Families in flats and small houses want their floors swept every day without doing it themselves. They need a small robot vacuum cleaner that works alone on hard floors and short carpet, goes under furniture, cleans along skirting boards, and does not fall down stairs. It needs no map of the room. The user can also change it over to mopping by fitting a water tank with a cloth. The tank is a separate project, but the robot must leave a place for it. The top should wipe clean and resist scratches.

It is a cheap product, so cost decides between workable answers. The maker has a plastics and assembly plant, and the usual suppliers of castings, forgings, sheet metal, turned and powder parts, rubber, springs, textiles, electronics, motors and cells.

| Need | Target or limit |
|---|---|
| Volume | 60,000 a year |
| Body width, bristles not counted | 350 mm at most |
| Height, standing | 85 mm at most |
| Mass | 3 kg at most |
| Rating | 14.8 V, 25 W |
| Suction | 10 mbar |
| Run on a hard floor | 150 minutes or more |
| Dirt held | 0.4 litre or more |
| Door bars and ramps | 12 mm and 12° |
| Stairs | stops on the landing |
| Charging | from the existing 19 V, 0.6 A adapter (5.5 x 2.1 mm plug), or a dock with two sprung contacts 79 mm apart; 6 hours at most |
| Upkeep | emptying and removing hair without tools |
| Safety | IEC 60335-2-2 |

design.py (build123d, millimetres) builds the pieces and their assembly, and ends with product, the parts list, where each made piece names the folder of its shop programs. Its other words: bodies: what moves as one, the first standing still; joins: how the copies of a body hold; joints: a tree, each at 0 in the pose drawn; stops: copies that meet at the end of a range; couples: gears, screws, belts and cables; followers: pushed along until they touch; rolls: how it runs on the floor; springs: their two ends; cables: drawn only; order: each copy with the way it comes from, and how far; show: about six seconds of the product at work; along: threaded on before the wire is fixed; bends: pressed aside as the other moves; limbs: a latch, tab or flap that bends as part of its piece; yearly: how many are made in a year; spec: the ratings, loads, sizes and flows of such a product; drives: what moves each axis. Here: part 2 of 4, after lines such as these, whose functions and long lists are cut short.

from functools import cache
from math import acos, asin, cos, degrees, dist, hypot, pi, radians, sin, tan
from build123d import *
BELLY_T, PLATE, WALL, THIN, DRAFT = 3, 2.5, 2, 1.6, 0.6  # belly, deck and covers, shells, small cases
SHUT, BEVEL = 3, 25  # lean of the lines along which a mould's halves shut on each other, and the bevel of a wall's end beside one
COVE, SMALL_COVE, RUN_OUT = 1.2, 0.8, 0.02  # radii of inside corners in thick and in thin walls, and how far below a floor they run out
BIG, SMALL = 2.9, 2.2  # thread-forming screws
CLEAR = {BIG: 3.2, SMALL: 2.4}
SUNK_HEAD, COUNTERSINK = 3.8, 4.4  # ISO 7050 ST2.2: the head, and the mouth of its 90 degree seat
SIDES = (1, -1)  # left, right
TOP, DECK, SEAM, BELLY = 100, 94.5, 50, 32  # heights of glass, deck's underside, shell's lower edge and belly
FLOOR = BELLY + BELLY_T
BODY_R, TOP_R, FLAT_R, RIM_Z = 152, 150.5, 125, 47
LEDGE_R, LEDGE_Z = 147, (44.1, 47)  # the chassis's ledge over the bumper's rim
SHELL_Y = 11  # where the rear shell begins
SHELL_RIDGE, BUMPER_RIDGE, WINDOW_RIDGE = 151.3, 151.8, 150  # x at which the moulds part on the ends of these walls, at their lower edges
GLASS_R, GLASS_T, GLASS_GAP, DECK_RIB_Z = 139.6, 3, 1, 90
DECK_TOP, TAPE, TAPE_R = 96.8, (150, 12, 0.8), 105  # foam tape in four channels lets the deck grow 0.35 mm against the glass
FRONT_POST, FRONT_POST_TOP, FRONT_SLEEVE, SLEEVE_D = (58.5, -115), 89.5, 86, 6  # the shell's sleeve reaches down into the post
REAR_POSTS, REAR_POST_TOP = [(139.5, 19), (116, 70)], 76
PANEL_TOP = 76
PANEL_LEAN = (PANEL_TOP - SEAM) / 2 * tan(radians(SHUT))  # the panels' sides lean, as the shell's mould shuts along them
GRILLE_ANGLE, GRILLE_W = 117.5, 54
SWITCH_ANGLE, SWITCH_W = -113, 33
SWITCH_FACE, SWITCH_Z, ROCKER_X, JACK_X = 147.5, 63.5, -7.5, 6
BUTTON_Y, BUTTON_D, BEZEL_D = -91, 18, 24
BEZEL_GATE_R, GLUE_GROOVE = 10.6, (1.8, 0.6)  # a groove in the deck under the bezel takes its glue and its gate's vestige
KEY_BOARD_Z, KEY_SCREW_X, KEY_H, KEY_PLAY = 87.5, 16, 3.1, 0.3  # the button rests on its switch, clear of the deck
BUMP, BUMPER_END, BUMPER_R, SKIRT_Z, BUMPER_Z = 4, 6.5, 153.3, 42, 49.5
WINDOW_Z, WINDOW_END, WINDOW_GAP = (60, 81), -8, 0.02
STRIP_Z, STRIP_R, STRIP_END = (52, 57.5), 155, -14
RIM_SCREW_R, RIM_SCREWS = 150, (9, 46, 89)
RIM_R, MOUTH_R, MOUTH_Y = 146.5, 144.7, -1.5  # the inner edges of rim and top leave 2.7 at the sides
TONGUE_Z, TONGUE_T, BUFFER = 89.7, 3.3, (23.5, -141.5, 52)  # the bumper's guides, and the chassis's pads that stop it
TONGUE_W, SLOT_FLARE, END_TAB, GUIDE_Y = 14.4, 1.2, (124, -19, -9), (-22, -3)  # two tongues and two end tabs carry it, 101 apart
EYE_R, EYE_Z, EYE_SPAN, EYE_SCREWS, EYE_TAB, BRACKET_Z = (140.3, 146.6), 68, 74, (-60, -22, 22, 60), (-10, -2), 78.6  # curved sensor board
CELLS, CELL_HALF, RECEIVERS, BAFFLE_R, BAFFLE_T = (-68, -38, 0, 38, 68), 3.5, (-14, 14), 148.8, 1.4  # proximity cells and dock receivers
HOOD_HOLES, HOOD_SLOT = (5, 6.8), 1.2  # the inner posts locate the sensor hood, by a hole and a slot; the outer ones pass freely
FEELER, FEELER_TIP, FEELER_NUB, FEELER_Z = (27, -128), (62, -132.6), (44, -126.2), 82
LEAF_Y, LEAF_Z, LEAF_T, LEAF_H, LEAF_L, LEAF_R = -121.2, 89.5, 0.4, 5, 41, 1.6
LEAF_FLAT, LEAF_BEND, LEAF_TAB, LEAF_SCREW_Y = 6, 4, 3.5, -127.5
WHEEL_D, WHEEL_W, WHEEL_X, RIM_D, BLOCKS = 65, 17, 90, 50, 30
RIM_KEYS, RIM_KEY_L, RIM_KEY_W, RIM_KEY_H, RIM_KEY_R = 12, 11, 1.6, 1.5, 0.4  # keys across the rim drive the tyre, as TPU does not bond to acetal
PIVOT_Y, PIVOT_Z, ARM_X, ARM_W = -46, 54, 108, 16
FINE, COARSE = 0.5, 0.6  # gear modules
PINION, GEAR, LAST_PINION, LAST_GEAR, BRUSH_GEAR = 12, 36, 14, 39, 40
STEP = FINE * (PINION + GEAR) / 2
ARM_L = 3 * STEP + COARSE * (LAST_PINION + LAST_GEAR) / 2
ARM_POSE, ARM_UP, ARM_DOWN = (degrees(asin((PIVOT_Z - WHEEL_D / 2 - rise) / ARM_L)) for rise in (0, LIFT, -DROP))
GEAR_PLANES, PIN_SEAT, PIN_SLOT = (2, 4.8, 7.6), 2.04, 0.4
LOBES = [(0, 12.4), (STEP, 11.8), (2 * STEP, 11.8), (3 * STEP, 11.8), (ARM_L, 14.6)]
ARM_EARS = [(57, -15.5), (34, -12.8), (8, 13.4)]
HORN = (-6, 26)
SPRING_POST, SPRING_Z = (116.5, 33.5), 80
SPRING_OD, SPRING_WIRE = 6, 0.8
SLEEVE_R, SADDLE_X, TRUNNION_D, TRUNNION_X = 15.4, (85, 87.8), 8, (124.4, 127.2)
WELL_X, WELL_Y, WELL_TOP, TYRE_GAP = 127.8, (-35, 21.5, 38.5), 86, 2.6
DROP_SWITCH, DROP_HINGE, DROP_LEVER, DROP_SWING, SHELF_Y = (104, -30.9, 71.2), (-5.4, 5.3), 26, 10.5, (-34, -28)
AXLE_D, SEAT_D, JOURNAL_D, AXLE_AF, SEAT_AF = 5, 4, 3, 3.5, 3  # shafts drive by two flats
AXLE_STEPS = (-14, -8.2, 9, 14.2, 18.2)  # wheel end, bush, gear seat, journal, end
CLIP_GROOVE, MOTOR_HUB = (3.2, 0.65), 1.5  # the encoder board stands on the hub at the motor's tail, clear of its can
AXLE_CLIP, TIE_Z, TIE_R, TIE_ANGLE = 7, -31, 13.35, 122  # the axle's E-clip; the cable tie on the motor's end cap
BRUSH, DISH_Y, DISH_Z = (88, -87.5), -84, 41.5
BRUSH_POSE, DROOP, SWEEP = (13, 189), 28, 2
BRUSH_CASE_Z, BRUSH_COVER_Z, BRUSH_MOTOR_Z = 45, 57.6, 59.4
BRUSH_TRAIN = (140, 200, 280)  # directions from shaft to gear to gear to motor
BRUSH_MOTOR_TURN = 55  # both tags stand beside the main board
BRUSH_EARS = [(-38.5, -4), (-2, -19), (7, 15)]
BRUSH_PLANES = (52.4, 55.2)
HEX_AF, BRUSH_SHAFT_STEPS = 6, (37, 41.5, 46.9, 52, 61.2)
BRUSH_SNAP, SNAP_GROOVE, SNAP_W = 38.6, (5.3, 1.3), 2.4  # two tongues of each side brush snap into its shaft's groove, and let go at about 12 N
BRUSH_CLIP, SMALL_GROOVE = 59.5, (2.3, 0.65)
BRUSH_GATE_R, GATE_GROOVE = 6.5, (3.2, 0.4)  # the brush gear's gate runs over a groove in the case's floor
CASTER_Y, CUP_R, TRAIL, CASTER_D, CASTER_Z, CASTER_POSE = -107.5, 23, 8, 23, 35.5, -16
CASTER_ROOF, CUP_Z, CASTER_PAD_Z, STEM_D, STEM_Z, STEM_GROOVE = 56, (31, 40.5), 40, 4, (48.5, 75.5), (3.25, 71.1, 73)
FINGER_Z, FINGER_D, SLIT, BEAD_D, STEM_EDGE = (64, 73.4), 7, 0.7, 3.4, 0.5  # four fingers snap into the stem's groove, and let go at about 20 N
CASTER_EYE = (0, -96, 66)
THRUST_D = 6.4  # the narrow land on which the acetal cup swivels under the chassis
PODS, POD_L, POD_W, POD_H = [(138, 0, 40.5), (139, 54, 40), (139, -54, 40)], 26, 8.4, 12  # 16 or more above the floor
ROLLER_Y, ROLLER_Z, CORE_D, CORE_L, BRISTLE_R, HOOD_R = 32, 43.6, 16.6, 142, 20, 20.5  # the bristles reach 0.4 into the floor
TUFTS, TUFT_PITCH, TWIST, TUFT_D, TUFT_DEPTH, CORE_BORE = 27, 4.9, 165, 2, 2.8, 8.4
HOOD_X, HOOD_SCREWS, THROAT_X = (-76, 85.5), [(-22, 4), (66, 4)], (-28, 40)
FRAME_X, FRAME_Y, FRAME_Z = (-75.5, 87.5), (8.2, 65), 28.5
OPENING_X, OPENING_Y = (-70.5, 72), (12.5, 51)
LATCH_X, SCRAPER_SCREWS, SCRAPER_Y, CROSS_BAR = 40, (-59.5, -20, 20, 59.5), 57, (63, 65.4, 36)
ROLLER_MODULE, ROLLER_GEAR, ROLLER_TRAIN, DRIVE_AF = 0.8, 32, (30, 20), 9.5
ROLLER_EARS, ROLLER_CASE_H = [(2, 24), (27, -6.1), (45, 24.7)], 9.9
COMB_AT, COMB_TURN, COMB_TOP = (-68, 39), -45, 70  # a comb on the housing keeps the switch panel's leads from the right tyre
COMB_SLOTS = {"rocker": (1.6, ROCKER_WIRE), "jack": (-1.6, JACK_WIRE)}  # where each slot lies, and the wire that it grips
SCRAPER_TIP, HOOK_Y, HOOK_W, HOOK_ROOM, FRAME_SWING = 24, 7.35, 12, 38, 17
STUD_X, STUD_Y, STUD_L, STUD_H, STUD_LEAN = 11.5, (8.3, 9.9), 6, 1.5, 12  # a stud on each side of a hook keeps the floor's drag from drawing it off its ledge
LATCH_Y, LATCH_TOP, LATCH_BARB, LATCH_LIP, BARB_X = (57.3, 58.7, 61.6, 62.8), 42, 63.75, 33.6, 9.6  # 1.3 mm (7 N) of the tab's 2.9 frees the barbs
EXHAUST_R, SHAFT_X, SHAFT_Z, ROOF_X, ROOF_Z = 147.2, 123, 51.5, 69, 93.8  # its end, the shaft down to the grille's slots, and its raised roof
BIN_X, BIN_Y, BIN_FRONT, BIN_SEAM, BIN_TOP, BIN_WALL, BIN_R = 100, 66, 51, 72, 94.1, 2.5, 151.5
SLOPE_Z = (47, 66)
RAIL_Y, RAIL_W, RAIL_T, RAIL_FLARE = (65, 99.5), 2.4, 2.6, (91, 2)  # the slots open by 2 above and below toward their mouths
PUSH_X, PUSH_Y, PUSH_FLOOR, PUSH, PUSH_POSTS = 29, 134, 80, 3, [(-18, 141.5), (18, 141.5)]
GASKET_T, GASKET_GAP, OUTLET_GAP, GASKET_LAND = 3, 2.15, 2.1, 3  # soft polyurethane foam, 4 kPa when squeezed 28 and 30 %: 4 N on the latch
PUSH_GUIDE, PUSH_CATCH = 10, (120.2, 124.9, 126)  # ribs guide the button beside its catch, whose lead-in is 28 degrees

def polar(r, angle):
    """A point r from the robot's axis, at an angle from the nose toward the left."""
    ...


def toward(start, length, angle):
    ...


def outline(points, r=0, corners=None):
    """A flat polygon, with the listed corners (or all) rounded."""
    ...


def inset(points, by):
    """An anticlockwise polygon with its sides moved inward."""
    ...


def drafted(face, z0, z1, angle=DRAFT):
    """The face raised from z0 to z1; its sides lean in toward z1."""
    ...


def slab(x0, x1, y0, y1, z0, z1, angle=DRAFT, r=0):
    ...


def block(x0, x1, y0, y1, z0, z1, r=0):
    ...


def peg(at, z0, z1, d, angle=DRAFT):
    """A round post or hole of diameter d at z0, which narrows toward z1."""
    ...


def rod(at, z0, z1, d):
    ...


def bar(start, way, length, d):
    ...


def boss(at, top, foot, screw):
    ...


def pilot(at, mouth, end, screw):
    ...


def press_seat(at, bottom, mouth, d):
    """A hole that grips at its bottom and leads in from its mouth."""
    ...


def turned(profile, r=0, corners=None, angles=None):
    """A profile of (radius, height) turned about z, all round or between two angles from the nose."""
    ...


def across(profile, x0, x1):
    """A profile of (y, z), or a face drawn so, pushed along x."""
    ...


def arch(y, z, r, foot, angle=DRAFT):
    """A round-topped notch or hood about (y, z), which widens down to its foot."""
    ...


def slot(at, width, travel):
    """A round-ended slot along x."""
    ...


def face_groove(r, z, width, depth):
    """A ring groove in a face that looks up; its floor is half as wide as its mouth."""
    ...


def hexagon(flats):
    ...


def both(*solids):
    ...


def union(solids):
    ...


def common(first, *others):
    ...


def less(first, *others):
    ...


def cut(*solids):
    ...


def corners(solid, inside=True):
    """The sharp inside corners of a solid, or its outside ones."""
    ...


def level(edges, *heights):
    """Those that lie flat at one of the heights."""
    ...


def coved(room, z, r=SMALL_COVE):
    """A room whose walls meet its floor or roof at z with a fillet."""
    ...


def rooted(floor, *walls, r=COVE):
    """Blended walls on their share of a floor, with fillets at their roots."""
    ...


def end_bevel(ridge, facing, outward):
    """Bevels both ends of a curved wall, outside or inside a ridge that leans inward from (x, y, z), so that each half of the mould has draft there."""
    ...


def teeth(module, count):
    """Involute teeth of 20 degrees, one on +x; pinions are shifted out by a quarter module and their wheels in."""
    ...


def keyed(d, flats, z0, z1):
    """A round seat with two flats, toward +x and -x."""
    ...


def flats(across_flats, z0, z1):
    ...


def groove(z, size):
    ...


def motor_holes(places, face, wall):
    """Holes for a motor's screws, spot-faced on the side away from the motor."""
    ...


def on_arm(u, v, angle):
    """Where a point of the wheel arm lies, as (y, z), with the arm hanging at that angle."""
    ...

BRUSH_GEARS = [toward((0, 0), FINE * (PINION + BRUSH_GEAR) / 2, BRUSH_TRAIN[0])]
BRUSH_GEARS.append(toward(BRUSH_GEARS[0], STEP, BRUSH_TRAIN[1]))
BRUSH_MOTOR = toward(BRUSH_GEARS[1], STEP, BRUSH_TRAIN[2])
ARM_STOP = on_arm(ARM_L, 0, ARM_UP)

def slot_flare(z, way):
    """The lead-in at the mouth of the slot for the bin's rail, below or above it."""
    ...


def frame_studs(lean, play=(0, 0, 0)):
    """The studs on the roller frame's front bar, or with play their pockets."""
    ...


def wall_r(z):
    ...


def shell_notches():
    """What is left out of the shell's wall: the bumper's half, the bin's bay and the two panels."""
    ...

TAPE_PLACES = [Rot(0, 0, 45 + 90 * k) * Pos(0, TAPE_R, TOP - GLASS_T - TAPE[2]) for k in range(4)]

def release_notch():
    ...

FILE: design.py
@cache
def make_top_shell():
    crown, over_tongue, deck = TOP - 0.3, TONGUE_Z + TONGUE_T + 0.2, lambda r: rod((0, 0), DECK + RUN_OUT, DECK + 1, 2 * r)
    with BuildPart() as shell:
        add(turned([(0, DECK), (GLASS_R + 5, DECK), (GLASS_R + 5.1, crown - WALL), (wall_r(crown - WALL) - WALL, crown - WALL), (BODY_R - WALL, SEAM), (BODY_R, SEAM),
                    (wall_r(crown), crown), (GLASS_R + GLASS_GAP, crown), (GLASS_R + GLASS_GAP, DECK_TOP), (0, DECK_TOP)], 3, [6]))
        fillet(level(corners(shell.solid()), crown - WALL), COVE)
        add(both(common(slab(144, 160, SHELL_Y - 2, SHELL_Y + 2.4, crown - 1.5, SEAM + 2.3), peg((0, 0), SEAM, crown, 2 * BODY_R - 2, 1.8))))  # the wall's ends turn in behind the bumper
        cut(*end_bevel((SHELL_RIDGE, SHELL_Y + (TOP + 1 - SEAM) * tan(radians(DRAFT)), SEAM), -1, 1))
        cut(*shell_notches(), *(place * block(-TAPE[0] / 2 - 1, TAPE[0] / 2 + 1, -TAPE[1] / 2 - 0.5, TAPE[1] / 2 + 0.5, 0, 2) for place in TAPE_PLACES))
        # walls that hold the bin's rails down, and bosses for the chassis and the button's board
        rail_wall = slab(BIN_X + 0.4, BIN_X + 2.6, RAIL_Y[0] - 1, RAIL_Y[1], DECK + 0.5, BIN_SEAM + 0.3)
        add(both(less(rooted(deck(GLASS_R + 4.9), rail_wall, r=SMALL_COVE), slot_flare(BIN_SEAM + 0.3, 1)),
                 rod(FRONT_POST, over_tongue, DECK + 0.5, 11), peg(FRONT_POST, DECK, FRONT_SLEEVE, SLEEVE_D + 0.06),
                 boss((KEY_SCREW_X, BUTTON_Y), KEY_BOARD_Z + 1.2, DECK + 0.5, SMALL), *(boss(at, REAR_POST_TOP, DECK + 0.5, BIG) for at in REAR_POSTS)))
        add(both(peg((DROP_SWITCH[0] - 3.3, DROP_SWITCH[1] - 2.9), DROP_SWITCH[2] + 5.85, DECK + 0.5, 3, -DRAFT)))  # keeps the drop switch on its pins
        add(both(slab(WELL_X + 0.4, WELL_X + 2.4, ARM_STOP[0] - 7, ARM_STOP[0] + 7, DECK + 0.5, WELL_TOP + 0.1)))  # a load on the glass goes straight to the arm's stop
        # ribs that keep the deck flat under the glass
        crosswise = [*((-x, x, y) for x, y in ((48, -108), (111.9, -72), (124, -50), (132, -28))), (-132, -16, 0), (-132, -16, 26), (68, 132, 0), (73.1, 132, 26)]
        ribs = [*(slab(x0, x1, y - 0.9, y + 0.9, DECK + 0.5, DECK_RIB_Z) for x0, x1, y in crosswise),
                *both(*(slab(x - 0.9, x + 0.9, y0, y1, DECK + 0.5, DECK_RIB_Z) for x, y0, y1 in ((37, -108, -28), (74, -108, 26.9), (111, -72.9, 36))))]
        add(rooted(deck(GLASS_R), *ribs, r=SMALL_COVE))
        add(both(rooted(deck(GLASS_R), turned([(134.6, DECK_RIB_Z - 3), (136.4, DECK_RIB_Z - 3), (136.6, DECK + 0.5), (134.4, DECK + 0.5)], angles=(33, 94)), r=SMALL_COVE)))  # dust wall behind the bumper
        cut(*both(slab(132.5, 140, *GUIDE_Y, over_tongue, 85, -DRAFT)))  # its notches hold the bumper's end tabs down
        cut(*both(pilot(FRONT_POST, FRONT_SLEEVE, DECK + 0.5, BIG), pilot((KEY_SCREW_X, BUTTON_Y), KEY_BOARD_Z + 1.2, DECK + 0.8, SMALL),
                  *(pilot(at, REAR_POST_TOP, DECK, BIG) for at in REAR_POSTS)))
        # button hole, the catch's window and the notch for the bin's release
        cut(rod((0, BUTTON_Y), 90, 101, BUTTON_D + 0.4), block(-6.5, 6.5, PUSH_CATCH[0] - 0.7, PUSH_CATCH[2] - 0.05, 90, 101), release_notch())
        cut(Pos(0, BUTTON_Y) * face_groove(BEZEL_GATE_R, DECK_TOP, *GLUE_GROOVE))
    return shell.part


def make_glass():
    with BuildPart() as glass:
        Cylinder(GLASS_R, GLASS_T, align=(Align.CENTER, Align.CENTER, Align.MIN))
        chamfer(glass.edges().sort_by(Axis.Z)[-1], 0.5)
        cut(rod((0, BUTTON_Y), -1, 4, BEZEL_D + 0.4), block(-PUSH_X - GLASS_GAP, PUSH_X + GLASS_GAP, PUSH_Y - GLASS_GAP, 170, -1, 4, 4))
    return glass.part


def make_glass_tape():
    with BuildPart() as tape:
        Box(*TAPE, align=(Align.CENTER, Align.CENTER, Align.MIN))
    return tape.part


def make_bezel():
    height = TOP - DECK_TOP
    with BuildPart() as bezel:
        with BuildSketch(Plane.XZ):
            Polygon((BUTTON_D / 2 + 0.2, 0), (BEZEL_D / 2, 0), (BEZEL_D / 2, height - 0.3), (BEZEL_D / 2 - 1.2, height), (BUTTON_D / 2 + 0.2, height - 0.5), align=None)
        revolve(axis=Axis.Z)
    return bezel.part


def make_button():
    r, stem = BUTTON_D / 2, KEY_BOARD_Z + 1.2 + KEY_H - DECK
    with BuildPart() as button:
        with BuildSketch(Plane.XZ):
            Polygon((0, stem), (1.2, stem), (1.3, 3.7), (r - 1.6, 3.7), (r - 1.5, -1.5), (r + 1.5, -1.5), (r + 1.5, -KEY_PLAY), (r, -KEY_PLAY), (r - 0.1, 4.9), (r - 0.5, 5.3), (0, 5.3), align=None)
        revolve(axis=Axis.Z)
    return button.part


def panel_skin(outer, inner):
    """A band of the shell's wall between two depths, with z pointing out through its middle and y up."""
    band = [(wall_r(z) - depth, z) for z, depth in ((40, outer), (90, outer), (90, inner), (40, inner))]
    return turned(band, angles=(-40, 40)).moved(Rot(-90, 0, 0))


def panel_blank(width):
    """A plate that fills a notch of the shell, with a flange behind the shell's wall."""
    edge = [(width / 2 + PANEL_LEAN, SEAM), (width / 2 - PANEL_LEAN, PANEL_TOP)]
    return union([common(panel_skin(0, 2.3), drafted(outline(edge + [(-x, y) for x, y in edge[::-1]]), 100, 160, 0)),
                  common(panel_skin(2.1, 3.6), less(block(-width / 2 - 2.5, width / 2 + 2.5, SEAM + 2.2, PANEL_TOP + 2.5, 100, 160),
                                                    block(-width / 2 + 1.5, width / 2 - 1.5, 40, PANEL_TOP - 1.5, 90, 170)))])

def make_grille():
    with BuildPart() as grille:
        add(panel_blank(GRILLE_W))
        collar = less(block(-GRILLE_W / 2, 4.5, SEAM + 2.2, PANEL_TOP + 1.5, 100, 160), block(-GRILLE_W / 2 + 2.5, 2, 40, PANEL_TOP - 2, 90, 170))  # meets the fan's exhaust
        add(less(common(collar, panel_skin(2.1, 6)), bar((0, 40, 0), (0, 1, 0), 50, 2 * EXHAUST_R + 0.6)))
        cut(*(block(-GRILLE_W / 2 + 3.5, 1, z - 1.4, z + 1.4, 100, 160, 0.6) for z in (55 + 5.4 * k for k in range(4))))
    return grille.part


def switch_recess(grow=0):
    return slab(-14 - grow, 14 + grow, 54.6 - grow, 72.6 + grow, SWITCH_FACE - grow, 160, -3, 1.5 + grow)


def make_switch_panel():
    with BuildPart() as panel:
        add(panel_blank(SWITCH_W))
        add(common(switch_recess(THIN), panel_skin(1, 20)))
        cut(switch_recess())
        cut(block(ROCKER_X - 4.25, ROCKER_X + 4.25, SWITCH_Z - 6.75, SWITCH_Z + 6.75, 100, 160), rod((JACK_X, SWITCH_Z), 100, 160, 8.2))
    return panel.part


# Bumper

def face_r(z):
    """The bumper's outside above its ledge."""
    return 151.5 - 1.1 * (z - WINDOW_Z[0]) / (TOP - WINDOW_Z[0])


def window_room(out=0.0, gap=0.0):
    """The window's opening; its sill and head flare outward so that a slide draws from it."""
    (low, high), flare = WINDOW_Z, 0.25
    steps = ((-WALL, 1.1 * flare), (-1.1, 1.1 * flare), (out, -out * flare))
    profile = [(face_r(low) + r, low + rise + gap) for r, rise in steps] + [(face_r(high) + r, high - rise - gap) for r, rise in steps[::-1]]
    return common(turned(profile), slab(-200, 200, -200, WINDOW_END - gap, SEAM, 90))


def strip_room(r):
    (low, high), root = STRIP_Z, BUMPER_R - 1.1
    profile = [(root, low + 0.3), (root + 1.2, low), (r, low), (r, high), (root + 1.2, high), (root, high - 0.3)]
    return common(turned(profile), block(-200, 200, -200, STRIP_END, 0, 120))


def bumper_end():
    return slab(-200, 200, BUMPER_END - (BUMPER_Z - 30) * tan(radians(DRAFT)), 200, 30, TOP + 1)


def bumper_mouth():
    return peg((0, MOUTH_Y), TOP + 1, TONGUE_Z + TONGUE_T, 2 * MOUTH_R + 0.1, SHUT)


def tongue_slot():
    """It centres the bumper at rest, and widens so that a slanting knock can shift and turn it."""
    (x, y), r = FRONT_POST, SLEEVE_D / 2 + 0.03
    ends = [(x - SLOT_FLARE, y - BUMP), (x + SLOT_FLARE, y - BUMP), (x, y)]
    return drafted(outline(inset(ends, -r), r), TONGUE_Z, 96, -DRAFT)


@cache
def make_bumper():
    low, half, x, y = WINDOW_Z[0], TONGUE_W / 2, *FRONT_POST
    with BuildPart() as bumper:
        add(turned([(150.2, BUMPER_Z), (BUMPER_R, BUMPER_Z), (BUMPER_R - 0.1, low - 1), (face_r(low), low), (face_r(TOP), TOP), (138, TOP), (138, TOP - WALL),
                    (face_r(TOP - WALL) - WALL, TOP - WALL), (face_r(WINDOW_Z[1]) - WALL + 0.1, WINDOW_Z[1]), (150, low + 1.5)], 2, [4], (-95, 95)))
        fillet(level(corners(bumper.solid()), TOP - WALL), SMALL_COVE)
        # columns for the rim's screws, two slotted tongues that slide on the shell's posts, and a tab at each end
        inside = turned([(0, BUMPER_Z), (152, BUMPER_Z), (151, low), (149.4, TOP - 1), (0, TOP - 1)])
        add([common(Rot(0, 0, side * angle) * slab(-2.5, 2.5, -160, 2.5 - RIM_SCREW_R, BUMPER_Z, TOP - 1, -DRAFT, 2), inside) for angle in RIM_SCREWS for side in SIDES])
        add(both(common(slab(x - half, x + half, -150, y - 10, TONGUE_Z, TOP - 1, -DRAFT), inside), slab(x - half + 0.1, x + half - 0.1, y - 15, y + 6, TONGUE_Z, TONGUE_Z + TONGUE_T, r=4),
                 common(slab(END_TAB[0], 160, *END_TAB[1:], TONGUE_Z, TOP - 1, -DRAFT, 3), inside)))
        cut(bumper_mouth(), bumper_end(), window_room(3), strip_room(160))
        cut(*end_bevel((BUMPER_RIDGE, BUMPER_END, BUMPER_Z), 1, 1))
        cut(*both(tongue_slot()), *(pilot(polar(RIM_SCREW_R, side * angle), BUMPER_Z, low - 2, SMALL) for angle in RIM_SCREWS for side in SIDES))
    return bumper.part


@cache
def make_window():
    head, middle = BRACKET_Z + 1.8, sum(EYE_R) / 2
    with BuildPart() as window:
        add(window_room(0, WINDOW_GAP))
        cut(*end_bevel((WINDOW_RIDGE, WINDOW_END - WINDOW_GAP - (WINDOW_Z[0] - SEAM) * tan(radians(DRAFT)), WINDOW_Z[0]), 1, -1))
        for angle in EYE_SCREWS:  # brackets for the sensor board
            add([Rot(0, 0, angle) * block(-2.3, 2.3, -149.8, -middle, BRACKET_Z, head), peg(polar(middle, angle), head, EYE_Z + 1.2, 4.8)])
            cut(pilot(polar(middle, angle), EYE_Z + 1.2, head - 1.4, SMALL))
    return window.part


@cache
def make_sensor_hood():
    """Black: each lamp, eye and receiver has a stall that is open only to the window."""
    roof, foot, rear = BRACKET_Z - BAFFLE_T, EYE_Z + 1.25, EYE_R[0] - 1.2
    stalls = [*((angle, (-2 * CELL_HALF, 0, 2 * CELL_HALF)) for angle in CELLS), *((angle, (-4.8, 4.8)) for angle in RECEIVERS)]
    with BuildPart() as hood:
        band = lambda z: turned([(rear + 0.6, z), (LEDGE_R, z), (LEDGE_R, BRACKET_Z), (rear + 0.6, BRACKET_Z)], angles=(CELLS[0], CELLS[-1]))
        add(band(roof))
        for angle, walls in stalls:
            half, turn = walls[-1] + BAFFLE_T / 2, Rot(0, 0, angle)
            lid = lambda z: turn * block(-half - 0.2, half + 0.2, -BAFFLE_R, 0.2 - rear, z, BRACKET_Z)
            stall = rooted(block(-20, 20, -160, -130, roof + RUN_OUT, roof + 1), slab(-half, half, -rear - BAFFLE_T, -rear, roof + 0.5, foot),
                           *(slab(x - BAFFLE_T / 2, x + BAFFLE_T / 2, 0.05 - BAFFLE_R, -rear, roof + 0.5, foot) for x in walls), r=BAFFLE_T / 2)
            add([lid(roof), common(turn * stall, union([band(EYE_Z), lid(EYE_Z)]))])
        (close, wide), (right, fixed, sliding, left) = HOOD_HOLES, (polar(sum(EYE_R) / 2, angle) for angle in EYE_SCREWS)
        add([rod(at, roof, BRACKET_Z, wide + 2 * BAFFLE_T) for at in (right, sliding, left)])
        cut(rod(fixed, 70, 80, close), rod(right, 70, 80, wide), rod(left, 70, 80, wide), drafted(slot(sliding, close, HOOD_SLOT), 70, 80, 0))
    return hood.part


def make_buffer_strip():
    with BuildPart() as strip:
        add(strip_room(STRIP_R))
    return strip.part


def rim_span():
    """From the seam at the nose to the bumper's end; both ends lean by the shut-off angle"""
    return slab(0.05, 200, -200, BUMPER_END + 0.05, BUMPER_Z + 1, 40, SHUT)


@cache
def make_bumper_rim():
    with BuildPart() as rim:
        add(turned([(RIM_R, SKIRT_Z), (BUMPER_R - 0.2, SKIRT_Z), (BUMPER_R, BUMPER_Z), (BUMPER_R - WALL, BUMPER_Z), (BUMPER_R - WALL - 0.1, SKIRT_Z + 1.8), (RIM_R, SKIRT_Z + 1.8)], 1.5, [1], (-1, 95)))
        fillet(corners(rim.solid()), SMALL_COVE)
        add([peg(polar(RIM_SCREW_R, angle), SKIRT_Z + 1, BUMPER_Z, 6.2) for angle in RIM_SCREWS])
        add(rim_span(), mode=Mode.INTERSECT)
        cut(block(-5, 17, -148.1, -130, 40, 46, 2), Rot(0, 0, PODS[1][1]) * block(-18.5, 16, -147.8, -130, 40, 46, 2))  # room for the cliff sensors
        cut(*(s for angle in RIM_SCREWS for s in (peg(polar(RIM_SCREW_R, angle), SKIRT_Z + 2.4, 40, 4.4, -DRAFT), rod(polar(RIM_SCREW_R, angle), 40, 51, CLEAR[SMALL]))))
    return rim.part


def make_right_bumper_rim():
    return mirror(make_bumper_rim(), Plane.YZ)


@cache
def make_feeler():
    """A lever that the bumper pushes."""
    tip, nub = ((p[0] - FEELER[0], p[1] - FEELER[1]) for p in (FEELER_TIP, FEELER_NUB))
    vane = BEAM[0] + 0.9 - FEELER[0]
    with BuildPart() as feeler:
        with BuildSketch():
            Polygon((0, -2), (nub[0], nub[1] - 2), (tip[0], tip[1] - 1.4), (tip[0], tip[1] + 1.4), (nub[0], nub[1] + 2), (0, 2), align=None)
            Polygon((-1.5, 0), (1.5, 0), (1.5, 24.6), (vane, 24.6), (vane, 23.4), (-1.5, 23.4), align=None)
        extrude(amount=3)
        add([block(vane, -1, 23.4, 24.6, 2, 5), peg((0, 0), 0, 4, 7.4), rod(tip, 0, 3, 4), peg(nub, 0, LEAF_Z + LEAF_H / 2 - FEELER_Z, 4.2)])
        cut(peg((0, 0), 0, 4, 4.45))
    return feeler.part


def make_right_feeler():
    return mirror(make_feeler(), Plane.YZ)


def make_leaf_spring():
    """Returns both feelers, and with them the bumper."""
    half, outer = LEAF_H / 2, LEAF_R + LEAF_T
    with BuildPart() as leaf:
        add(block(-LEAF_FLAT, LEAF_FLAT, -half, half, 0, LEAF_T))
        axis = Axis((LEAF_FLAT, 0, outer), (0, -1, 0))
        knee = Solid.revolve(outline([(-half, 0), (half, 0), (half, LEAF_T), (-half, LEAF_T)]).moved(Plane.YZ.offset(LEAF_FLAT).location), LEAF_BEND, axis)
        add(both(knee, block(LEAF_FLAT, LEAF_FLAT + LEAF_L, -half, half, 0, LEAF_T).rotate(axis, LEAF_BEND)))
        root, reach = -half - 0.5, LEAF_Y - LEAF_SCREW_Y
        heel = common(less(bar((-LEAF_TAB, root, outer), (1, 0, 0), 2 * LEAF_TAB, 2 * outer), bar((-4, root, outer), (1, 0, 0), 8, 2 * LEAF_R)), block(-4, 4, root - 3, root, -1, outer))
        add([block(-LEAF_TAB, LEAF_TAB, root, 0, 0, LEAF_T), heel, block(-LEAF_TAB, LEAF_TAB, root - outer, root - LEAF_R, outer, reach + LEAF_TAB)])
        cut(bar((0, 0, reach), (0, -1, 0), 10, CLEAR[SMALL]))
    return leaf.part


# Drive wheels. The arm's x runs from pivot to axle, and its z outward.

CASE_RIM = ARM_W - THIN
GEAR_PINS = [(STEP * k, 0) for k in (1, 2, 3)]


@cache
def make_arm_case():
    with BuildPart() as case:
        add([peg((u, 0), CASE_RIM, 0, 2 * r, -DRAFT) for u, r in LOBES] + [peg(at, CASE_RIM, 0, 5, -DRAFT) for at in ARM_EARS])
        # the motor's sleeve is the inner journal of the pivot; the axle's bush reaches into the wheel
        add([peg((0, 0), 0, THIN, 2 * SLEEVE_R + 1.9, 0), peg((0, 0), 0, SADDLE_X[1] - ARM_X + 0.1, 2 * SLEEVE_R + 1.9, 0.8), peg((0, 0), -20, -24, 2 * SLEEVE_R + 0.06, 1), peg((ARM_L, 0), 0, -8, 12.6)])
        cut(*(coved(peg((u, 0), CASE_RIM, THIN, 2 * (r - THIN), 1), THIN) for u, r in LOBES), coved(peg((0, 0), 0, -24, 27.9, -DRAFT), 0))
        add([peg(at, z - 0.15, 1, 4.2, -DRAFT) for at, z in zip(GEAR_PINS, GEAR_PLANES)] + [peg((ARM_L, 0), AXLE_CLIP - 0.1, 1, 9, -DRAFT)])
        fillet([e for e in level(corners(case.solid()), 0, THIN) if e.is_closed and e.arc_center.X > GEAR_PINS[0][0] + 1], SMALL_COVE)
        cut(rod((0, 0), -1, 3, 8.1), *motor_holes([(0, 8), (0, -8)], 0, THIN + SMALL_COVE), *(rod(at, 0, 10, 1.98) for at in GEAR_PINS))
        cut(*press_seat((ARM_L, 0), 0, -8, 8.92), peg((ARM_L, 0), 0, 10, AXLE_D + 0.4, -DRAFT), *(pilot(at, CASE_RIM, 2, SMALL) for at in ARM_EARS))
    return case.part


@cache
def make_arm_lid():
    with BuildPart() as lid:
        with BuildSketch():
            for u, r in LOBES:
                with Locations((u, 0)):
                    Circle(r)
            with Locations(*ARM_EARS):
                Circle(2.6)
            Polygon((-9.5, 7), (5, 9), (-2.5, HORN[1] + 1), (-9.5, HORN[1]), align=None)  # horn for the spring and the drop switch
            with Locations(HORN):
                Circle(3.7)
            with Locations(HORN):
                Circle(1.2, mode=Mode.SUBTRACT)
        extrude(amount=THIN)
        add([peg((0, 0), 1, THIN + 3.6, TRUNNION_D), peg((ARM_L, 0), 1, THIN + 3.4, 9.4)])
        add([peg(at, 1, z + 5.65 - CASE_RIM, 4.3) for at, z in zip(GEAR_PINS[:2], GEAR_PLANES)])  # spacers over the first two gears
        cut(peg((0, 0), 0, THIN + 2, 4.6), *press_seat((ARM_L, 0), 4, 0, 5.94), *(rod(at, -1, 3, CLEAR[SMALL]) for at in ARM_EARS))
        # the last pin locates the lid; the others stand in slots along the arm, whose flanks take the teeth's force
        cut(peg(GEAR_PINS[2], THIN, -10, PIN_SEAT, -DRAFT), *(drafted(slot(at, PIN_SEAT, PIN_SLOT), 0, z, angle) for at in GEAR_PINS[:2] for z, angle in ((THIN, 0), (-10, -DRAFT))))
    return lid.part


def make_right_arm_case():
    return mirror(make_arm_case(), Plane.XZ)


def make_right_arm_lid():
    return mirror(make_arm_lid(), Plane.XZ)


def pinion(module, width, shaft):
    with BuildPart() as gear:
        extrude(teeth(module, PINION), width)
        Hole((shaft - 0.03) / 2)
    return gear.part


def make_wheel_pinion():
    return pinion(FINE, 2.8, 2.3)


def make_brush_pinion():
    return pinion(FINE, 2.8, 2)


def make_roller_pinion():
    return pinion(ROLLER_MODULE, 3.8, 2.3)


def cluster(module, width, small_module, small_teeth, height, pin):
    with BuildPart() as gear:
        extrude(teeth(module, GEAR), width)
        extrude(teeth(small_module, small_teeth), height)
        Hole((pin + 0.1) / 2)
    return gear.part


def make_cluster_gear():
    return cluster(FINE, 2.5, FINE, PINION, 5.5, 2)


def make_second_gear():
    """Hardened steel, as the third gear: their pinions carry more than a plastic tooth bears."""
    return make_cluster_gear()


def make_third_gear():
    return cluster(FINE, 2.5, COARSE, LAST_PINION, 6.6, 2)


def make_roller_idler():
    return cluster(ROLLER_MODULE, 3.6, ROLLER_MODULE, LAST_PINION, 7.9, 3)


def make_axle_gear():
    with BuildPart() as gear:
        extrude(teeth(COARSE, LAST_GEAR).moved(Pos(0, 0, 1.4)), 3.5)
        add(rod((0, 0), 0, AXLE_STEPS[3] - AXLE_STEPS[2], 8.6))
        cut(keyed(AXLE_SIZES[0] - 0.04, AXLE_AF - 0.04, -1, 6))
    return gear.part


def stepped(steps, diameters, edge=0.3):
    """A shaft of diameters that fall toward +z, each with a lead-in."""
    profile = [(0, steps[0]), (diameters[0] / 2 - edge, steps[0]), (diameters[0] / 2, steps[0] + edge)]
    for z, d, smaller in zip(steps[1:], diameters, [*diameters[1:], 0]):
        profile += [(d / 2, z - edge), (d / 2 - edge, z), (smaller / 2, z)]
    return turned(profile)


AXLE_SIZES = (AXLE_D - 0.04, SEAT_D, JOURNAL_D - 0.04)
TAP_D, TAP_DEPTH, TAP_DRILL, DRILL_DEPTH = 2.5, 5.5, 2.05, 7.5


def tapped_end(z):
    return [rod((0, 0), z, z + TAP_DEPTH, TAP_D), rod((0, 0), z, z + DRILL_DEPTH, TAP_DRILL)]


def make_axle():
    end, bush, seat, journal, tip = AXLE_STEPS
    with BuildPart() as axle:
        add(stepped((end, journal, tip), AXLE_SIZES[::2]))
        cut(*flats(AXLE_AF, end - 1, bush), *flats(AXLE_AF, seat, journal + 1), groove(AXLE_CLIP, CLIP_GROOVE), *tapped_end(end))
    return axle.part


def wheel_rim():
    """What the tyre is moulded round: a ring holds it sideways, and keys hold it against turning."""
    r, middle = RIM_D / 2, WHEEL_W / 2
    with BuildPart() as rim:
        add(turned([(0, 0), (r - 0.1, 0), (r, middle - 1), (r + 1, middle - 1), (r + 1, middle + 1), (r, middle + 1), (r - 0.1, WHEEL_W), (0, WHEEL_W)]))
        with BuildSketch(Plane.XY.offset(middle)):
            with PolarLocations(r, RIM_KEYS, 180 / RIM_KEYS):  # the gate lies on the ring, between two keys
                RectangleRounded(2 * RIM_KEY_H, RIM_KEY_W, RIM_KEY_R)
        extrude(amount=RIM_KEY_L / 2, both=True, taper=DRAFT)
    return rim.part


def make_wheel():
    r, seat = RIM_D / 2 - 1.8, AXLE_STEPS[0] + ARM_X - WHEEL_X
    with BuildPart() as wheel:
        add(wheel_rim())
        cut(peg((0, 0), 0, seat - 2, 2 * r - 4, 30), coved(peg((0, 0), WHEEL_W - 3, seat, 2 * r - 1, 1.5), seat, COVE), rod((0, 0), WHEEL_W - 3, WHEEL_W, 2 * r), peg((0, 0), WHEEL_W - 0.6, WHEEL_W, 2 * r, -30))
        add([peg((0, 0), seat - 1, seat + 5.7, 9)] + [Rot(0, 0, 60 * k) * slab(4, r, -0.7, 0.7, seat - 1, seat + 5) for k in range(6)])
        cut(keyed(AXLE_D + 0.06, AXLE_AF + 0.1, seat, 12), rod((0, 0), 0, 12, 2.8))
    return wheel.part


def make_wheel_cap():
    with BuildPart() as cap:
        with BuildSketch(Plane.XZ):
            r = RIM_D / 2 - 1.8 + 0.03
            Polygon((7.2, 0), (r, 0), (r, 3), (r - 2, 3), (r - 3, 1.4), (7.2, 1.4), align=None)
        revolve(axis=Axis.Z)
    return cap.part


@cache
def make_tyre():
    tip, root, middle, pitch = WHEEL_D / 2, WHEEL_D / 2 - 2.5, WHEEL_W / 2, 360 / BLOCKS
    with BuildPart() as tyre:
        for hand, stagger in ((1, 0), (-1, 0.5)):  # two staggered rows of blocks
            row = [toward((0, 0), r, pitch * (k + stagger + part)) for k in range(BLOCKS) for r, part in ((root, -0.33), (tip, -0.22), (tip, 0.22), (root, 0.33))]
            add(drafted(outline(row), middle, middle + hand * middle, 1))
        cut(wheel_rim())
    return tyre.part


def coil(outer, wire, length):
    with BuildPart() as spring:
        add(rod((0, 0), 0, length, outer))
        cut(rod((0, 0), 0, length, outer - 2 * wire))
    return spring.part


SPRING_ENDS = [(ARM_X + ARM_W - THIN / 2, *on_arm(*HORN, ARM_POSE)), (*SPRING_POST, SPRING_Z)]
SPRING_GAPS = (3.7, 3.3)  # what the hooks span at the horn and at the post
SPRING_L = round(dist(*SPRING_ENDS) - sum(SPRING_GAPS), 1)


def make_wheel_spring():
    return coil(SPRING_OD, SPRING_WIRE, SPRING_L)


# Side brushes. The gearbox's origin lies on the brush's axis

BRUSH_LOBES = [((0, 0), 12.6), (BRUSH_GEARS[0], 11.6), (BRUSH_GEARS[1], 11.6), (BRUSH_MOTOR, 15.4)]
BRUSH_MOTOR_SCREWS = [toward(BRUSH_MOTOR, side * 11, BRUSH_MOTOR_TURN) for side in SIDES]


@cache
def make_brush_case():
    floor = BRUSH_CASE_Z + THIN
    with BuildPart() as case:
        add([peg(at, BRUSH_COVER_Z, BRUSH_CASE_Z, 2 * r) for at, r in BRUSH_LOBES] + [peg((0, 0), BRUSH_CASE_Z + 1, DISH_Z + 0.2, 12.2)])
        cut(*(coved(peg(at, BRUSH_COVER_Z, floor, 2 * (r - THIN)), floor) for at, r in BRUSH_LOBES))
        add([peg(at, z - 5.65, floor - 1, 4.2, -DRAFT) for at, z in zip(BRUSH_GEARS, BRUSH_PLANES)])
        cut(rod((0, 0), 40, 50, 8.92), *(rod(at, 40, 55, 1.98) for at in BRUSH_GEARS))
        cut(face_groove(BRUSH_GATE_R, floor, *GATE_GROOVE))
    return case.part


@cache
def make_brush_cover():
    with BuildPart() as cover:
        with BuildSketch(Plane.XY.offset(BRUSH_COVER_Z)):
            for at, r in BRUSH_LOBES:
                with Locations(at):
                    Circle(r)
            for ear, lobe in zip(BRUSH_EARS, (BRUSH_MOTOR, (0, 0), (0, 0))):
                SlotCenterPoint(((ear[0] + lobe[0]) / 2, (ear[1] + lobe[1]) / 2), ear, 6.4)
        extrude(amount=BRUSH_MOTOR_Z - BRUSH_COVER_Z)
        add([peg((0, 0), BRUSH_COVER_Z + 1, BRUSH_SHAFT_STEPS[3] + 0.2, 6.2), *(peg(at, BRUSH_COVER_Z + 1, z + 0.15, 4.3) for at, z in zip(BRUSH_GEARS, BRUSH_PLANES))])
        cut(rod((0, 0), 50, 60, JOURNAL_D + 0.1), rod(BRUSH_MOTOR, 50, 60, 6.3), rod(BRUSH_GEARS[1], 50, 60, PIN_SEAT),
            Pos(*BRUSH_GEARS[0]) * Rot(0, 0, BRUSH_TRAIN[1]) * drafted(slot((0, 0), PIN_SEAT, PIN_SLOT), 50, 60, 0),
            *motor_holes(BRUSH_MOTOR_SCREWS, BRUSH_MOTOR_Z, BRUSH_COVER_Z), *(rod(at, 50, 60, CLEAR[SMALL]) for at in BRUSH_EARS))
    return cover.part


def make_right_brush_case():
    return mirror(make_brush_case(), Plane.YZ)


def make_right_brush_cover():
    return mirror(make_brush_cover(), Plane.YZ)


def make_brush_gear():
    with BuildPart() as gear:
        extrude(teeth(FINE, BRUSH_GEAR), 2.7)
        add(peg((0, 0), 0, BRUSH_SHAFT_STEPS[3] - BRUSH_SHAFT_STEPS[2], 6.8))
        cut(keyed(SEAT_D - 0.04, SEAT_AF - 0.04, -1, 6))
    return gear.part


def make_brush_shaft():
    end, neck, seat, journal, tip = BRUSH_SHAFT_STEPS
    with BuildPart() as shaft:
        add([drafted(hexagon(HEX_AF), end, neck, 0), stepped((neck - 1, seat, journal, tip), AXLE_SIZES)])
        cut(*flats(SEAT_AF, seat, journal + 1), groove(BRUSH_CLIP, SMALL_GROOVE), groove(BRUSH_SNAP, SNAP_GROOVE))
    return shaft.part


BRUSH_ARM_ROOT, BRUSH_ARM_L, TUFT_ROOT = (11, 38), 8.5, (2.5, 7)  # the stiff arms end level with the belly
BRUSH_ARMS = {side: [Rot(0, 0, 120 * k) * Pos(BRUSH_ARM_ROOT[0], side * SWEEP, BRUSH_ARM_ROOT[1]) * Rot(0, DROOP, 0) for k in range(3)] for side in SIDES}


@cache
def brush_blank():
    seat = BRUSH_SHAFT_STEPS[0]
    with BuildPart() as brush:
        with BuildSketch(Plane.XZ):
            with BuildLine():
                dome = ThreePointArc((4, 33.4), (9.6, 35.2), (13, 39.6))
                Polyline(dome @ 1, (13, 40.6), (0, 40.6), (0, 33.4), dome @ 0)
            make_face()
        revolve(axis=Axis.Z)
        add([place * across(outline([(-2.5, -2.1), (2.5, -2.1), (2.5, 2.1), (-2.5, 2.1)], 0.8), -0.4, BRUSH_ARM_L) for place in BRUSH_ARMS[1]])
        cut(turned([(5.2, 41), (5.3, 35.8), (8.6, 37), (11, 39.8), (11.1, 41)]))
        cut(drafted(hexagon(HEX_AF + 0.15), seat, 42, -DRAFT), rod((0, 0), 30, seat - THIN, 5.4))
        # two tongues with beads, and slots through which the mould's lower half reaches under the beads
        half, z = SNAP_W / 2, BRUSH_SNAP
        bead = across([(3.5, z), (3.05, z), (2.75, z + 0.4), (2.75, z + 0.8), (3.3, z + 1.7), (3.5, z + 1.7)], 0.1 - half, half - 0.1)
        for turn in (0, 180):
            cut(*(Rot(0, 0, turn) * s for s in (slab(-half - 0.3, half + 0.3, 2.6, 4.3, 30, z), *both(slab(half, half + SLIT, 2.75, 5.6, 35.6, 42, -DRAFT)))))
            add(Rot(0, 0, turn) * bead)
    return brush.part


def make_side_brush():
    with BuildPart() as brush:
        add(brush_blank())
        cut(*(place * bar((BRUSH_ARM_L - TUFT_ROOT[1], 0, 0), (1, 0, 0), 10, TUFT_ROOT[0]) for place in BRUSH_ARMS[1]))
    return brush.part


def make_right_side_brush():
    return mirror(make_side_brush(), Plane.XZ)


def make_brush_tuft():
    """A bundle of nylon filaments, which fans out and curves up toward its end."""
    length = 52
    with BuildPart() as tuft:
        spread = lambda x: 1.2 + 3.2 * x / length
        comb = [(0, -spread(0))]
        for k in range(6):
            y0, y1 = (spread(length) * (n / 5.5 - 1) for n in (2 * k, 2 * k + 1.2))
            comb += [(length - k % 3, y0), (length - k % 3, y1)] + [(length * 0.5, (y1 + 0.3) * spread(length * 0.5) / spread(length))] * (k < 5)
        rise = lambda x: x * x * 0.0058
        side = Face(Wire([Edge.make_three_point_arc((0, -1.1), (31, rise(31) - 1.8), (length + 2, rise(length + 2) - 2.9)),
                          *Wire.make_polygon([(length + 2, rise(length + 2) - 2.9), (length + 2, rise(length + 2) - 0.9), (42, rise(42)), (length + 2, rise(length + 2) + 0.5), (length + 2, rise(length + 2) + 2.7)], close=False).edges(),
                          Edge.make_three_point_arc((length + 2, rise(length + 2) + 2.7), (31, rise(31) + 1.7), (0, 1.1)), Edge.make_line((0, 1.1), (0, -1.1))]))
        add(common(drafted(outline(comb + [(0, spread(0))]), -10, 30, 0), Solid.extrude(side.moved(Pos(0, 10) * Rot(90, 0, 0)), (0, -20, 0))))
        add(bar((-TUFT_ROOT[1] + 0.5, 0, 0), (1, 0, 0), TUFT_ROOT[1] + 1, TUFT_ROOT[0] + 0.05))
    return tuft.part


# Caster: it trails toward +y of its cup

def cup_cone(inward, z0, z1):
    return Solid.make_loft([Wire.make_circle(14.7 - inward, Plane((0, TRAIL, z0))), Wire.make_circle(CUP_R - 0.1 - inward, Plane((0, 0, z1)))], ruled=True)


@cache
def make_caster_cup():
    roof, (lip, knee), eye = CASTER_Z + CASTER_D / 2 + 1, CUP_Z, CASTER_EYE[1] - CASTER_Y
    with BuildPart() as cup:
        add([cup_cone(0, lip, knee), peg((0, 0), knee, roof + THIN, 2 * CUP_R - 0.2, -1)])
        trough = union([cup_cone(THIN, lip + THIN, knee + 1.2), peg((0, 0), knee + 1.2, roof + 3, 2 * (CUP_R - 0.1 - THIN), -1)])
        cut(less(coved(trough, knee + 1.2, COVE), peg((0, TRAIL), 30, roof + 4, 29.9, 1), slab(-30, 30, 15, 30, 30, roof + 4, 1), slab(-30, 30, TRAIL - 2, TRAIL + 2, 30, CASTER_Z + 2.6)))
        add([peg((0, 0), roof, CASTER_ROOF - 0.6, 8.6), peg((0, 0), CASTER_ROOF - 0.05, roof, THRUST_D, -DRAFT)])
        cut(coved(peg((0, TRAIL), 30, roof, 26.7, 1), roof), rod((0, 0), 40, 60, STEM_D - 0.06), bar((-30, TRAIL, CASTER_Z), (1, 0, 0), 60, 1.98))
        cut(slab(-8, 8, eye - 3.5, eye + 3.5, roof - 1, 60, -1, 3))  # the motion sensor sees the roller here
    return cup.part


def make_caster_roller():
    """Half of its tread's girth is laser-marked light from edge to edge, for the motion sensor."""
    r = CASTER_D / 2
    with BuildPart() as roller:
        with BuildSketch(Plane.XZ) as profile:
            with BuildLine():
                tread = ThreePointArc((r - 1.6, -8.3), (r, 0), (r - 1.6, 8.3))
                Polyline(tread @ 1, (r - 3, 8.3), (r - 3.1, 1), (2.7, 1), (2.5, 12.6), (1.15, 12.6), (1.05, 3), (1.05, -3), (1.15, -12.6), (2.5, -12.6), (2.7, -1), (r - 3.1, -1), (r - 3, -8.3), tread @ 0)
            make_face()
            fillet(profile.vertices().filter_by_position(Axis.Y, -2, 2), 1)
        revolve(axis=Axis.Z)
    return roller.part


def make_caster_stem():
    low, high = STEM_Z
    with BuildPart() as stem:
        add(stepped((low, high), (STEM_D,), STEM_EDGE))
        cut(groove(STEM_GROOVE[1], (STEM_GROOVE[0], STEM_GROOVE[2] - STEM_GROOVE[1])))
    return stem.part


# Roller, its housing and its frame

SLOPE = Vector(0, BIN_FRONT - BIN_Y, SLOPE_Z[1] - SLOPE_Z[0]).normalized()
MOUTH = Plane((sum(THROAT_X) / 2, BIN_Y, SLOPE_Z[0]), x_dir=(1, 0, 0), z_dir=Vector(1, 0, 0).cross(SLOPE))  # y up the bin's slope, z toward the roller
on_mouth = lambda up, out: tuple(MOUTH.from_local_coords((0, up, out)))[1:]

MOUTH_EDGES, LIP_BACK = (5, 20), 0.8  # the housing's upper lip stands back, so that the mould shuts at an angle in the throat
ROLLER_IDLER = toward((0, 0), ROLLER_MODULE * (LAST_PINION + ROLLER_GEAR) / 2, ROLLER_TRAIN[0])
ROLLER_MOTOR = toward(ROLLER_IDLER, ROLLER_MODULE * (PINION + GEAR) / 2, ROLLER_TRAIN[1])
ROLLER_MOTOR_SCREWS = [toward(ROLLER_MOTOR, side * 8, ROLLER_TRAIN[1] + 90) for side in SIDES]
ROLLER_LOBES = [((0, 0), 15.5), (ROLLER_IDLER, 17.2), (ROLLER_MOTOR, 12.6)]
HOOD_LUGS = [(ROLLER_Y - u, ROLLER_Z + v) for u, v in ROLLER_EARS[:2]]
COMB, COMB_FLOOR = Pos(*COMB_AT) * Rot(0, 0, COMB_TURN), COMB_TOP - 3.6
CAP_X, CAP_SQUARE, FORK_X = CORE_L / 2 + 0.6, 13, (77.2, 79.6)


def hood_rooms():
    """The roller's tunnel with the front of the throat, and the throat's rear, which opens upward to the bin."""
    (x0, x1), foot, lip = THROAT_X, (ROLLER_Y + HOOD_R, 42), on_mouth(MOUTH_EDGES[1] + LIP_BACK, GASKET_GAP)
    tunnel = common(across(arch(ROLLER_Y, ROLLER_Z, HOOD_R, 30), -100, 100), slab(HOOD_X[0] + 1.8, HOOD_X[1] - 1.8, -20, 80, FLOOR - 4, 80)).solid()
    tunnel = tunnel.fillet(SMALL_COVE, [e for e in corners(tunnel, False) if (e @ 0.5).Z > FLOOR])
    front = common(across([(36, 42), foot, lip, (36, ROLLER_Z + 20)], -100, 100), slab(x0, x1, 0, 80, 41, 80))
    sill = on_mouth(MOUTH_EDGES[0], GASKET_GAP)
    rear = common(across([foot, sill, (sill[0] + 0.3, 75), (lip[0] - 0.3, 75), lip], -100, 100), slab(x0, x1, 0, 80, 41, 80, -DRAFT))
    return tunnel, front, rear


def hook_notches():
    """Room for the frame's hooks to swing back in."""
    return both(slab(LATCH_X - HOOK_W / 2 - 0.5, LATCH_X + HOOK_W / 2 + 0.5, 8, 14, HOOK_ROOM, 30, -SHUT))


def hood_end_holes():
    return [bar((HOOD_X[0] - 1, ROLLER_Y, ROLLER_Z), (1, 0, 0), 3.5, 15.2), *(Pos(HOOD_X[0], y, z) * Rot(0, 90, 0) * pilot((0, 0), 0, 8.4, SMALL) for y, z in HOOD_LUGS)]


@cache
def make_roller_housing():
    (x0, x1), (y0, z0), (y1, z1) = THROAT_X, *HOOD_LUGS
    with BuildPart() as hood:
        add(common(across(arch(ROLLER_Y, ROLLER_Z, HOOD_R + 1.8, FLOOR), HOOD_X[0], 100), slab(-120, HOOD_X[1], -20, 80, FLOOR - 1, 80)))
        add(common(across([(53, 38), on_mouth(1.5, GASKET_GAP), on_mouth(23.5, GASKET_GAP), (36, ROLLER_Z + 21.9), (36, 50)], -100, 100), slab(x0 - 3.4, x1 + 3.4, 0, 80, 37, 80)))
        fillet([e for e in corners(hood.solid()) if (e @ 0.5).Z < ROLLER_Z and abs((e % 0.5).X) > 0.9], 2 * COVE)
        # caps over the chassis's bosses, and lugs for the gearbox
        add([peg(at, FLOOR, 42, 8.6) for at in HOOD_SCREWS] + [slab(x - 2, x + 2, y + 3, y + 7, FLOOR, 41) for x, y in HOOD_SCREWS])
        add(common(union([slab(-90, HOOD_X[0] + 9.5, y0 - 2.8, y0 + 2.8, z0 - 5, z0 + 2.6), slab(-90, HOOD_X[0] + 9.5, y1 - 2.8, 10.5, FLOOR, z1 + 2.6)]), block(HOOD_X[0], 0, -20, 80, 0, 90)))
        add(COMB * less(slab(-1, 1, -4.2, 4.2, ROLLER_Z + HOOD_R - 3, COMB_TOP), *(slab(-2, 2, y - d / 2 + 0.05, y + d / 2 - 0.05, COMB_FLOOR, COMB_TOP + 1, -DRAFT) for y, d in COMB_SLOTS.values())))
        cut(*hood_rooms(), *(s for at in HOOD_SCREWS for s in (peg(at, 40, FLOOR - 1, 5, -DRAFT), rod(at, 39, 43, CLEAR[SMALL]))))
        fork = common(across(arch(ROLLER_Y, ROLLER_Z, HOOD_R + 0.9, 38), 70, 82), slab(*FORK_X, 0, 70, 70, 39))  # takes the bearing cap
        add(less(fork, slab(70, 82, ROLLER_Y - CAP_SQUARE / 2 - 0.1, ROLLER_Y + CAP_SQUARE / 2 + 0.1, ROLLER_Z + CAP_SQUARE / 2 + 0.05, 30, -DRAFT)))
        fillet([e for e in corners(hood.solid()) if FORK_X[0] < (e @ 0.5).X < FORK_X[1] and abs((e % 0.5).X) < 0.1], SMALL_COVE)
        cut(*hood_end_holes(), *hook_notches())
    return hood.part


def make_roller_case():
    with BuildPart() as case:
        add([peg(at, ROLLER_CASE_H, 0, 2 * r) for at, r in ROLLER_LOBES] + [peg(at, ROLLER_CASE_H, 0, 5.4) for at in ROLLER_EARS])
        add([drafted(outline([(0.9, 22.6), (3.4, 19), (6.5, 21), (3.4, 24.6)]), ROLLER_CASE_H, 0), rod((0, 0), -1.5, 0, 15)])
        cut(*(coved(peg(at, ROLLER_CASE_H, THIN, 2 * (r - THIN)), THIN) for at, r in ROLLER_LOBES))
        cut(rod((0, 0), -2, 3, 11.8), rod(ROLLER_IDLER, -1, 3, 2.98), rod(ROLLER_MOTOR, -1, 3, 10.1), *motor_holes(ROLLER_MOTOR_SCREWS, 0, THIN + SMALL_COVE))
        cut(*(peg(at, 0, ROLLER_CASE_H, CLEAR[SMALL], -DRAFT) for at in ROLLER_EARS[:2]), pilot(ROLLER_EARS[2], ROLLER_CASE_H, 1.5, SMALL))
    return case.part


def make_roller_cover():
    with BuildPart() as cover:
        with BuildSketch():
            for at, r in ROLLER_LOBES:
                with Locations(at):
                    Circle(r)
            for ear, lobe in zip(ROLLER_EARS, (ROLLER_IDLER, ROLLER_IDLER, ROLLER_MOTOR)):
                SlotCenterPoint(((ear[0] + lobe[0]) / 2, (ear[1] + lobe[1]) / 2), ear, 5.4)
        extrude(amount=THIN)
        add(peg((0, 0), 1, 5.8 - ROLLER_CASE_H, 6.2))
        cut(rod((0, 0), -6, 3, 2.98), rod(ROLLER_IDLER, -1, 3, 3.04), *(rod(at, -1, 3, CLEAR[SMALL]) for at in ROLLER_EARS))
        cut(*(peg(at, THIN, THIN - COUNTERSINK / 2 + 1, COUNTERSINK, 45) for at in ROLLER_EARS))  # the heads lie sunk, as the right wheel runs close by
    return cover.part


def make_roller_gear():
    """Its hexagon drives the roller."""
    with BuildPart() as gear:
        extrude(teeth(ROLLER_MODULE, ROLLER_GEAR), 3.6)
        add([peg((0, 0), 0, -6.6, 11.4), drafted(hexagon(DRIVE_AF), -6.6, -10.6)])
        cut(peg((0, 0), -7, 4, 3.05, -DRAFT), peg((0, 0), -10.6, -6.6, 6.2))
    return gear.part


ALONG = Plane.YZ.location  # z along the roller
TUFT_PLACES = [ALONG * Pos(0, 0, TUFT_PITCH * k) * Rot(0, 0, row + TWIST * sin(pi / 2 * abs(k) / (TUFTS // 2))) * Rot(0, 90, 0) for row in (0, 180) for k in range(-(TUFTS // 2), TUFTS // 2 + 1)]


def roller_bores():
    half = CORE_L / 2
    return [ALONG * union([drafted(hexagon(DRIVE_AF + 0.3), -half, 4.8 - half), peg((0, 0), -half, -1.5, CORE_BORE)]),
            ALONG * union([rod((0, 0), half, half - 5, 10.92), peg((0, 0), half - 4, 1.5, CORE_BORE)])]


@cache
def roller_blank():
    half = CORE_L / 2
    with BuildPart() as core:
        Cylinder(CORE_D / 2, CORE_L, rotation=(0, 90, 0))
        for turn, end in ((0, 1), (180, 1), (0, -1), (180, -1)):  # slanted ribs between the rows
            rib = Rot(0, 0, turn) * Rot(-90, 0, 0) * drafted(outline([(-2.6, end * 34), (-0.6, end * 34), (3.4, end * 68), (1.4, end * 68)]), 5, 12, 2)
            add(ALONG * common(rib, rod((0, 0), -half, half, CORE_D + 4.4)))
        add(ALONG * turned([(0, 0.8 - half), (10.5, 1.1 - half), (10.5, 2.3 - half), (0, 2.6 - half)]))  # keeps hair from the drive
        cut(*roller_bores())
    return core.part


def make_roller_core():
    with BuildPart() as core:
        add(roller_blank())
        floor, r = CORE_D / 2 - TUFT_DEPTH, TUFT_D / 2
        hole = turned([(0, floor - r / tan(radians(59))), (r, floor), (r, CORE_D / 2 + 0.5), (0, CORE_D / 2 + 0.5)])  # with the drill's point
        cut(*(place * hole for place in TUFT_PLACES))
    return core.part


def make_roller_tuft():
    root = CORE_D / 2 - TUFT_DEPTH + 0.1
    with BuildPart() as tuft:
        add(turned([(0, root), (TUFT_D / 2 + 0.025, root), (TUFT_D / 2 + 0.025, CORE_D / 2 + 0.5), (2.2, BRISTLE_R), (0, BRISTLE_R)]))
    return tuft.part


def make_bearing_cap():
    half = CAP_SQUARE / 2
    with BuildPart() as cap:
        add([rod((0, 0), 0, THIN, 20), less(rod((0, 0), -2.6, 0, 20), rod((0, 0), -3, 0, CORE_D + 0.8)), rod((0, 0), -0.6, 0, 6.6), rod((0, 0), -5.6, 0, 5.08)])  # hair guard and spigot
        add(slab(-half, half, -half, half, 1, 7.8, r=1.5))
        cut(slab(-half + THIN, half - THIN, -half + THIN, half - THIN, 7.8, THIN, r=1), peg((0, 0), 2, -4.4, 2))
    return cap.part


def latch_profile():
    """An upturned V: its front leg stands on the frame, and its rear leg ends in the finger tab."""
    (a, b, c, d), z, top = LATCH_Y, FRAME_Z, LATCH_TOP
    return [(a, z + 1), (b, z + 1), (b + 0.75, top - 1.4), (c - 1.05, top - 1.4), (c, z), (d, z), (d - 1, top - 0.8), (d - 1.8, top), (a + 1.7, top), (a + 0.9, top - 0.8)]


def latch_span():
    """The sides of the latches, barbs and hooks lean by the shut-off angle."""
    return slab(LATCH_X - 12, LATCH_X + 12, 50, 70, FRAME_Z, 50, SHUT)


def hook_span():
    return slab(LATCH_X - HOOK_W / 2, LATCH_X + HOOK_W / 2, 0, 20, BELLY - 1, FLOOR + 2, SHUT)


def barb_spans():
    return [slab(LATCH_X + side * BARB_X - 2.3, LATCH_X + side * BARB_X + 2.3, 50, 70, 25, 40, SHUT) for side in SIDES]


@cache
def make_roller_frame():
    plate, lip = FRAME_Z + 1.8, LATCH_LIP + 0.05
    with BuildPart() as frame:
        add(slab(*FRAME_X, *FRAME_Y, BELLY, FRAME_Z, 2, 2))
        fillet(frame.faces().sort_by(Axis.Z)[0].edges(), 1.2)
        cut(block(FRAME_X[0] + 1.8, FRAME_X[1] - 1.8, OPENING_Y[0], FRAME_Y[1] - 1.8, plate, 40), block(*OPENING_X, *OPENING_Y, 20, 40), *both(block(LATCH_X - 13.5, LATCH_X + 13.5, LATCH_Y[1], 70, 20, 40)))
        # two latches with finger tabs and barbs, and two hooks with their studs at the front
        tab = [(LATCH_Y[2] + 0.3, FRAME_Z + 1.5), (LATCH_Y[2] + 0.3, FRAME_Z), (63.4, FRAME_Z - 1.2), (FRAME_Y[1], FRAME_Z - 1.2), (FRAME_Y[1], FRAME_Z + 1.5)]
        barb = [(62, FRAME_Z), (LATCH_Y[3], FRAME_Z), (LATCH_Y[3] + 0.08, lip), (LATCH_BARB, lip), (LATCH_BARB, lip + 0.5), (62, lip + 3.6)]
        hook = [(FRAME_Y[0] + 0.05, BELLY - 0.5), (9.4, BELLY - 0.5), (9.35, FLOOR + 1.6), (8.4, FLOOR + 1.6), (HOOK_Y, FLOOR + 0.4), (HOOK_Y, FLOOR + 0.05), (FRAME_Y[0] + 0.05, FLOOR + 0.05)]
        add(both(common(across(latch_profile(), 0, 80), latch_span()), across(tab, LATCH_X - 7, LATCH_X + 7),
                 *(common(across(barb, 0, 80), span) for span in barb_spans()), common(across(hook, 0, 80), hook_span())))
        add(frame_studs(STUD_LEAN))
        # a cradle under the bearing cap and a stop behind it
        add([slab(75.6, 78, ROLLER_Y - 6, ROLLER_Y + 6, plate - 1, ROLLER_Z - CAP_SQUARE / 2 - 0.05), slab(CAP_X + 7.8, CAP_X + 10, ROLLER_Y - 6, ROLLER_Y + 6, plate - 1, ROLLER_Z)])
        cut(*(s for x in SCRAPER_SCREWS for s in (rod((x, SCRAPER_Y), FRAME_Z, FRAME_Z + 0.8, 4.6), rod((x, SCRAPER_Y), 20, 40, CLEAR[SMALL]))))
    return frame.part


def latch_rooms():
    return both(block(LATCH_X - 13, LATCH_X + 13, LATCH_Y[0] - 0.3, 62, 20, 40))


def make_scraper():
    z, edge = FRAME_Z + 1.8, OPENING_Y[1]
    with BuildPart() as scraper:
        add(across([(60, z), (60, z + 1), (edge - 0.9, z + 1), (edge - 5.4, SCRAPER_TIP + 0.5), (edge - 4.6, SCRAPER_TIP), (edge - 0.3, z)], OPENING_X[0] + 0.5, OPENING_X[1] - 0.5))
        cut(*latch_rooms(), *(rod((x, SCRAPER_Y), 20, 40, CLEAR[SMALL]) for x in SCRAPER_SCREWS))
    return scraper.part
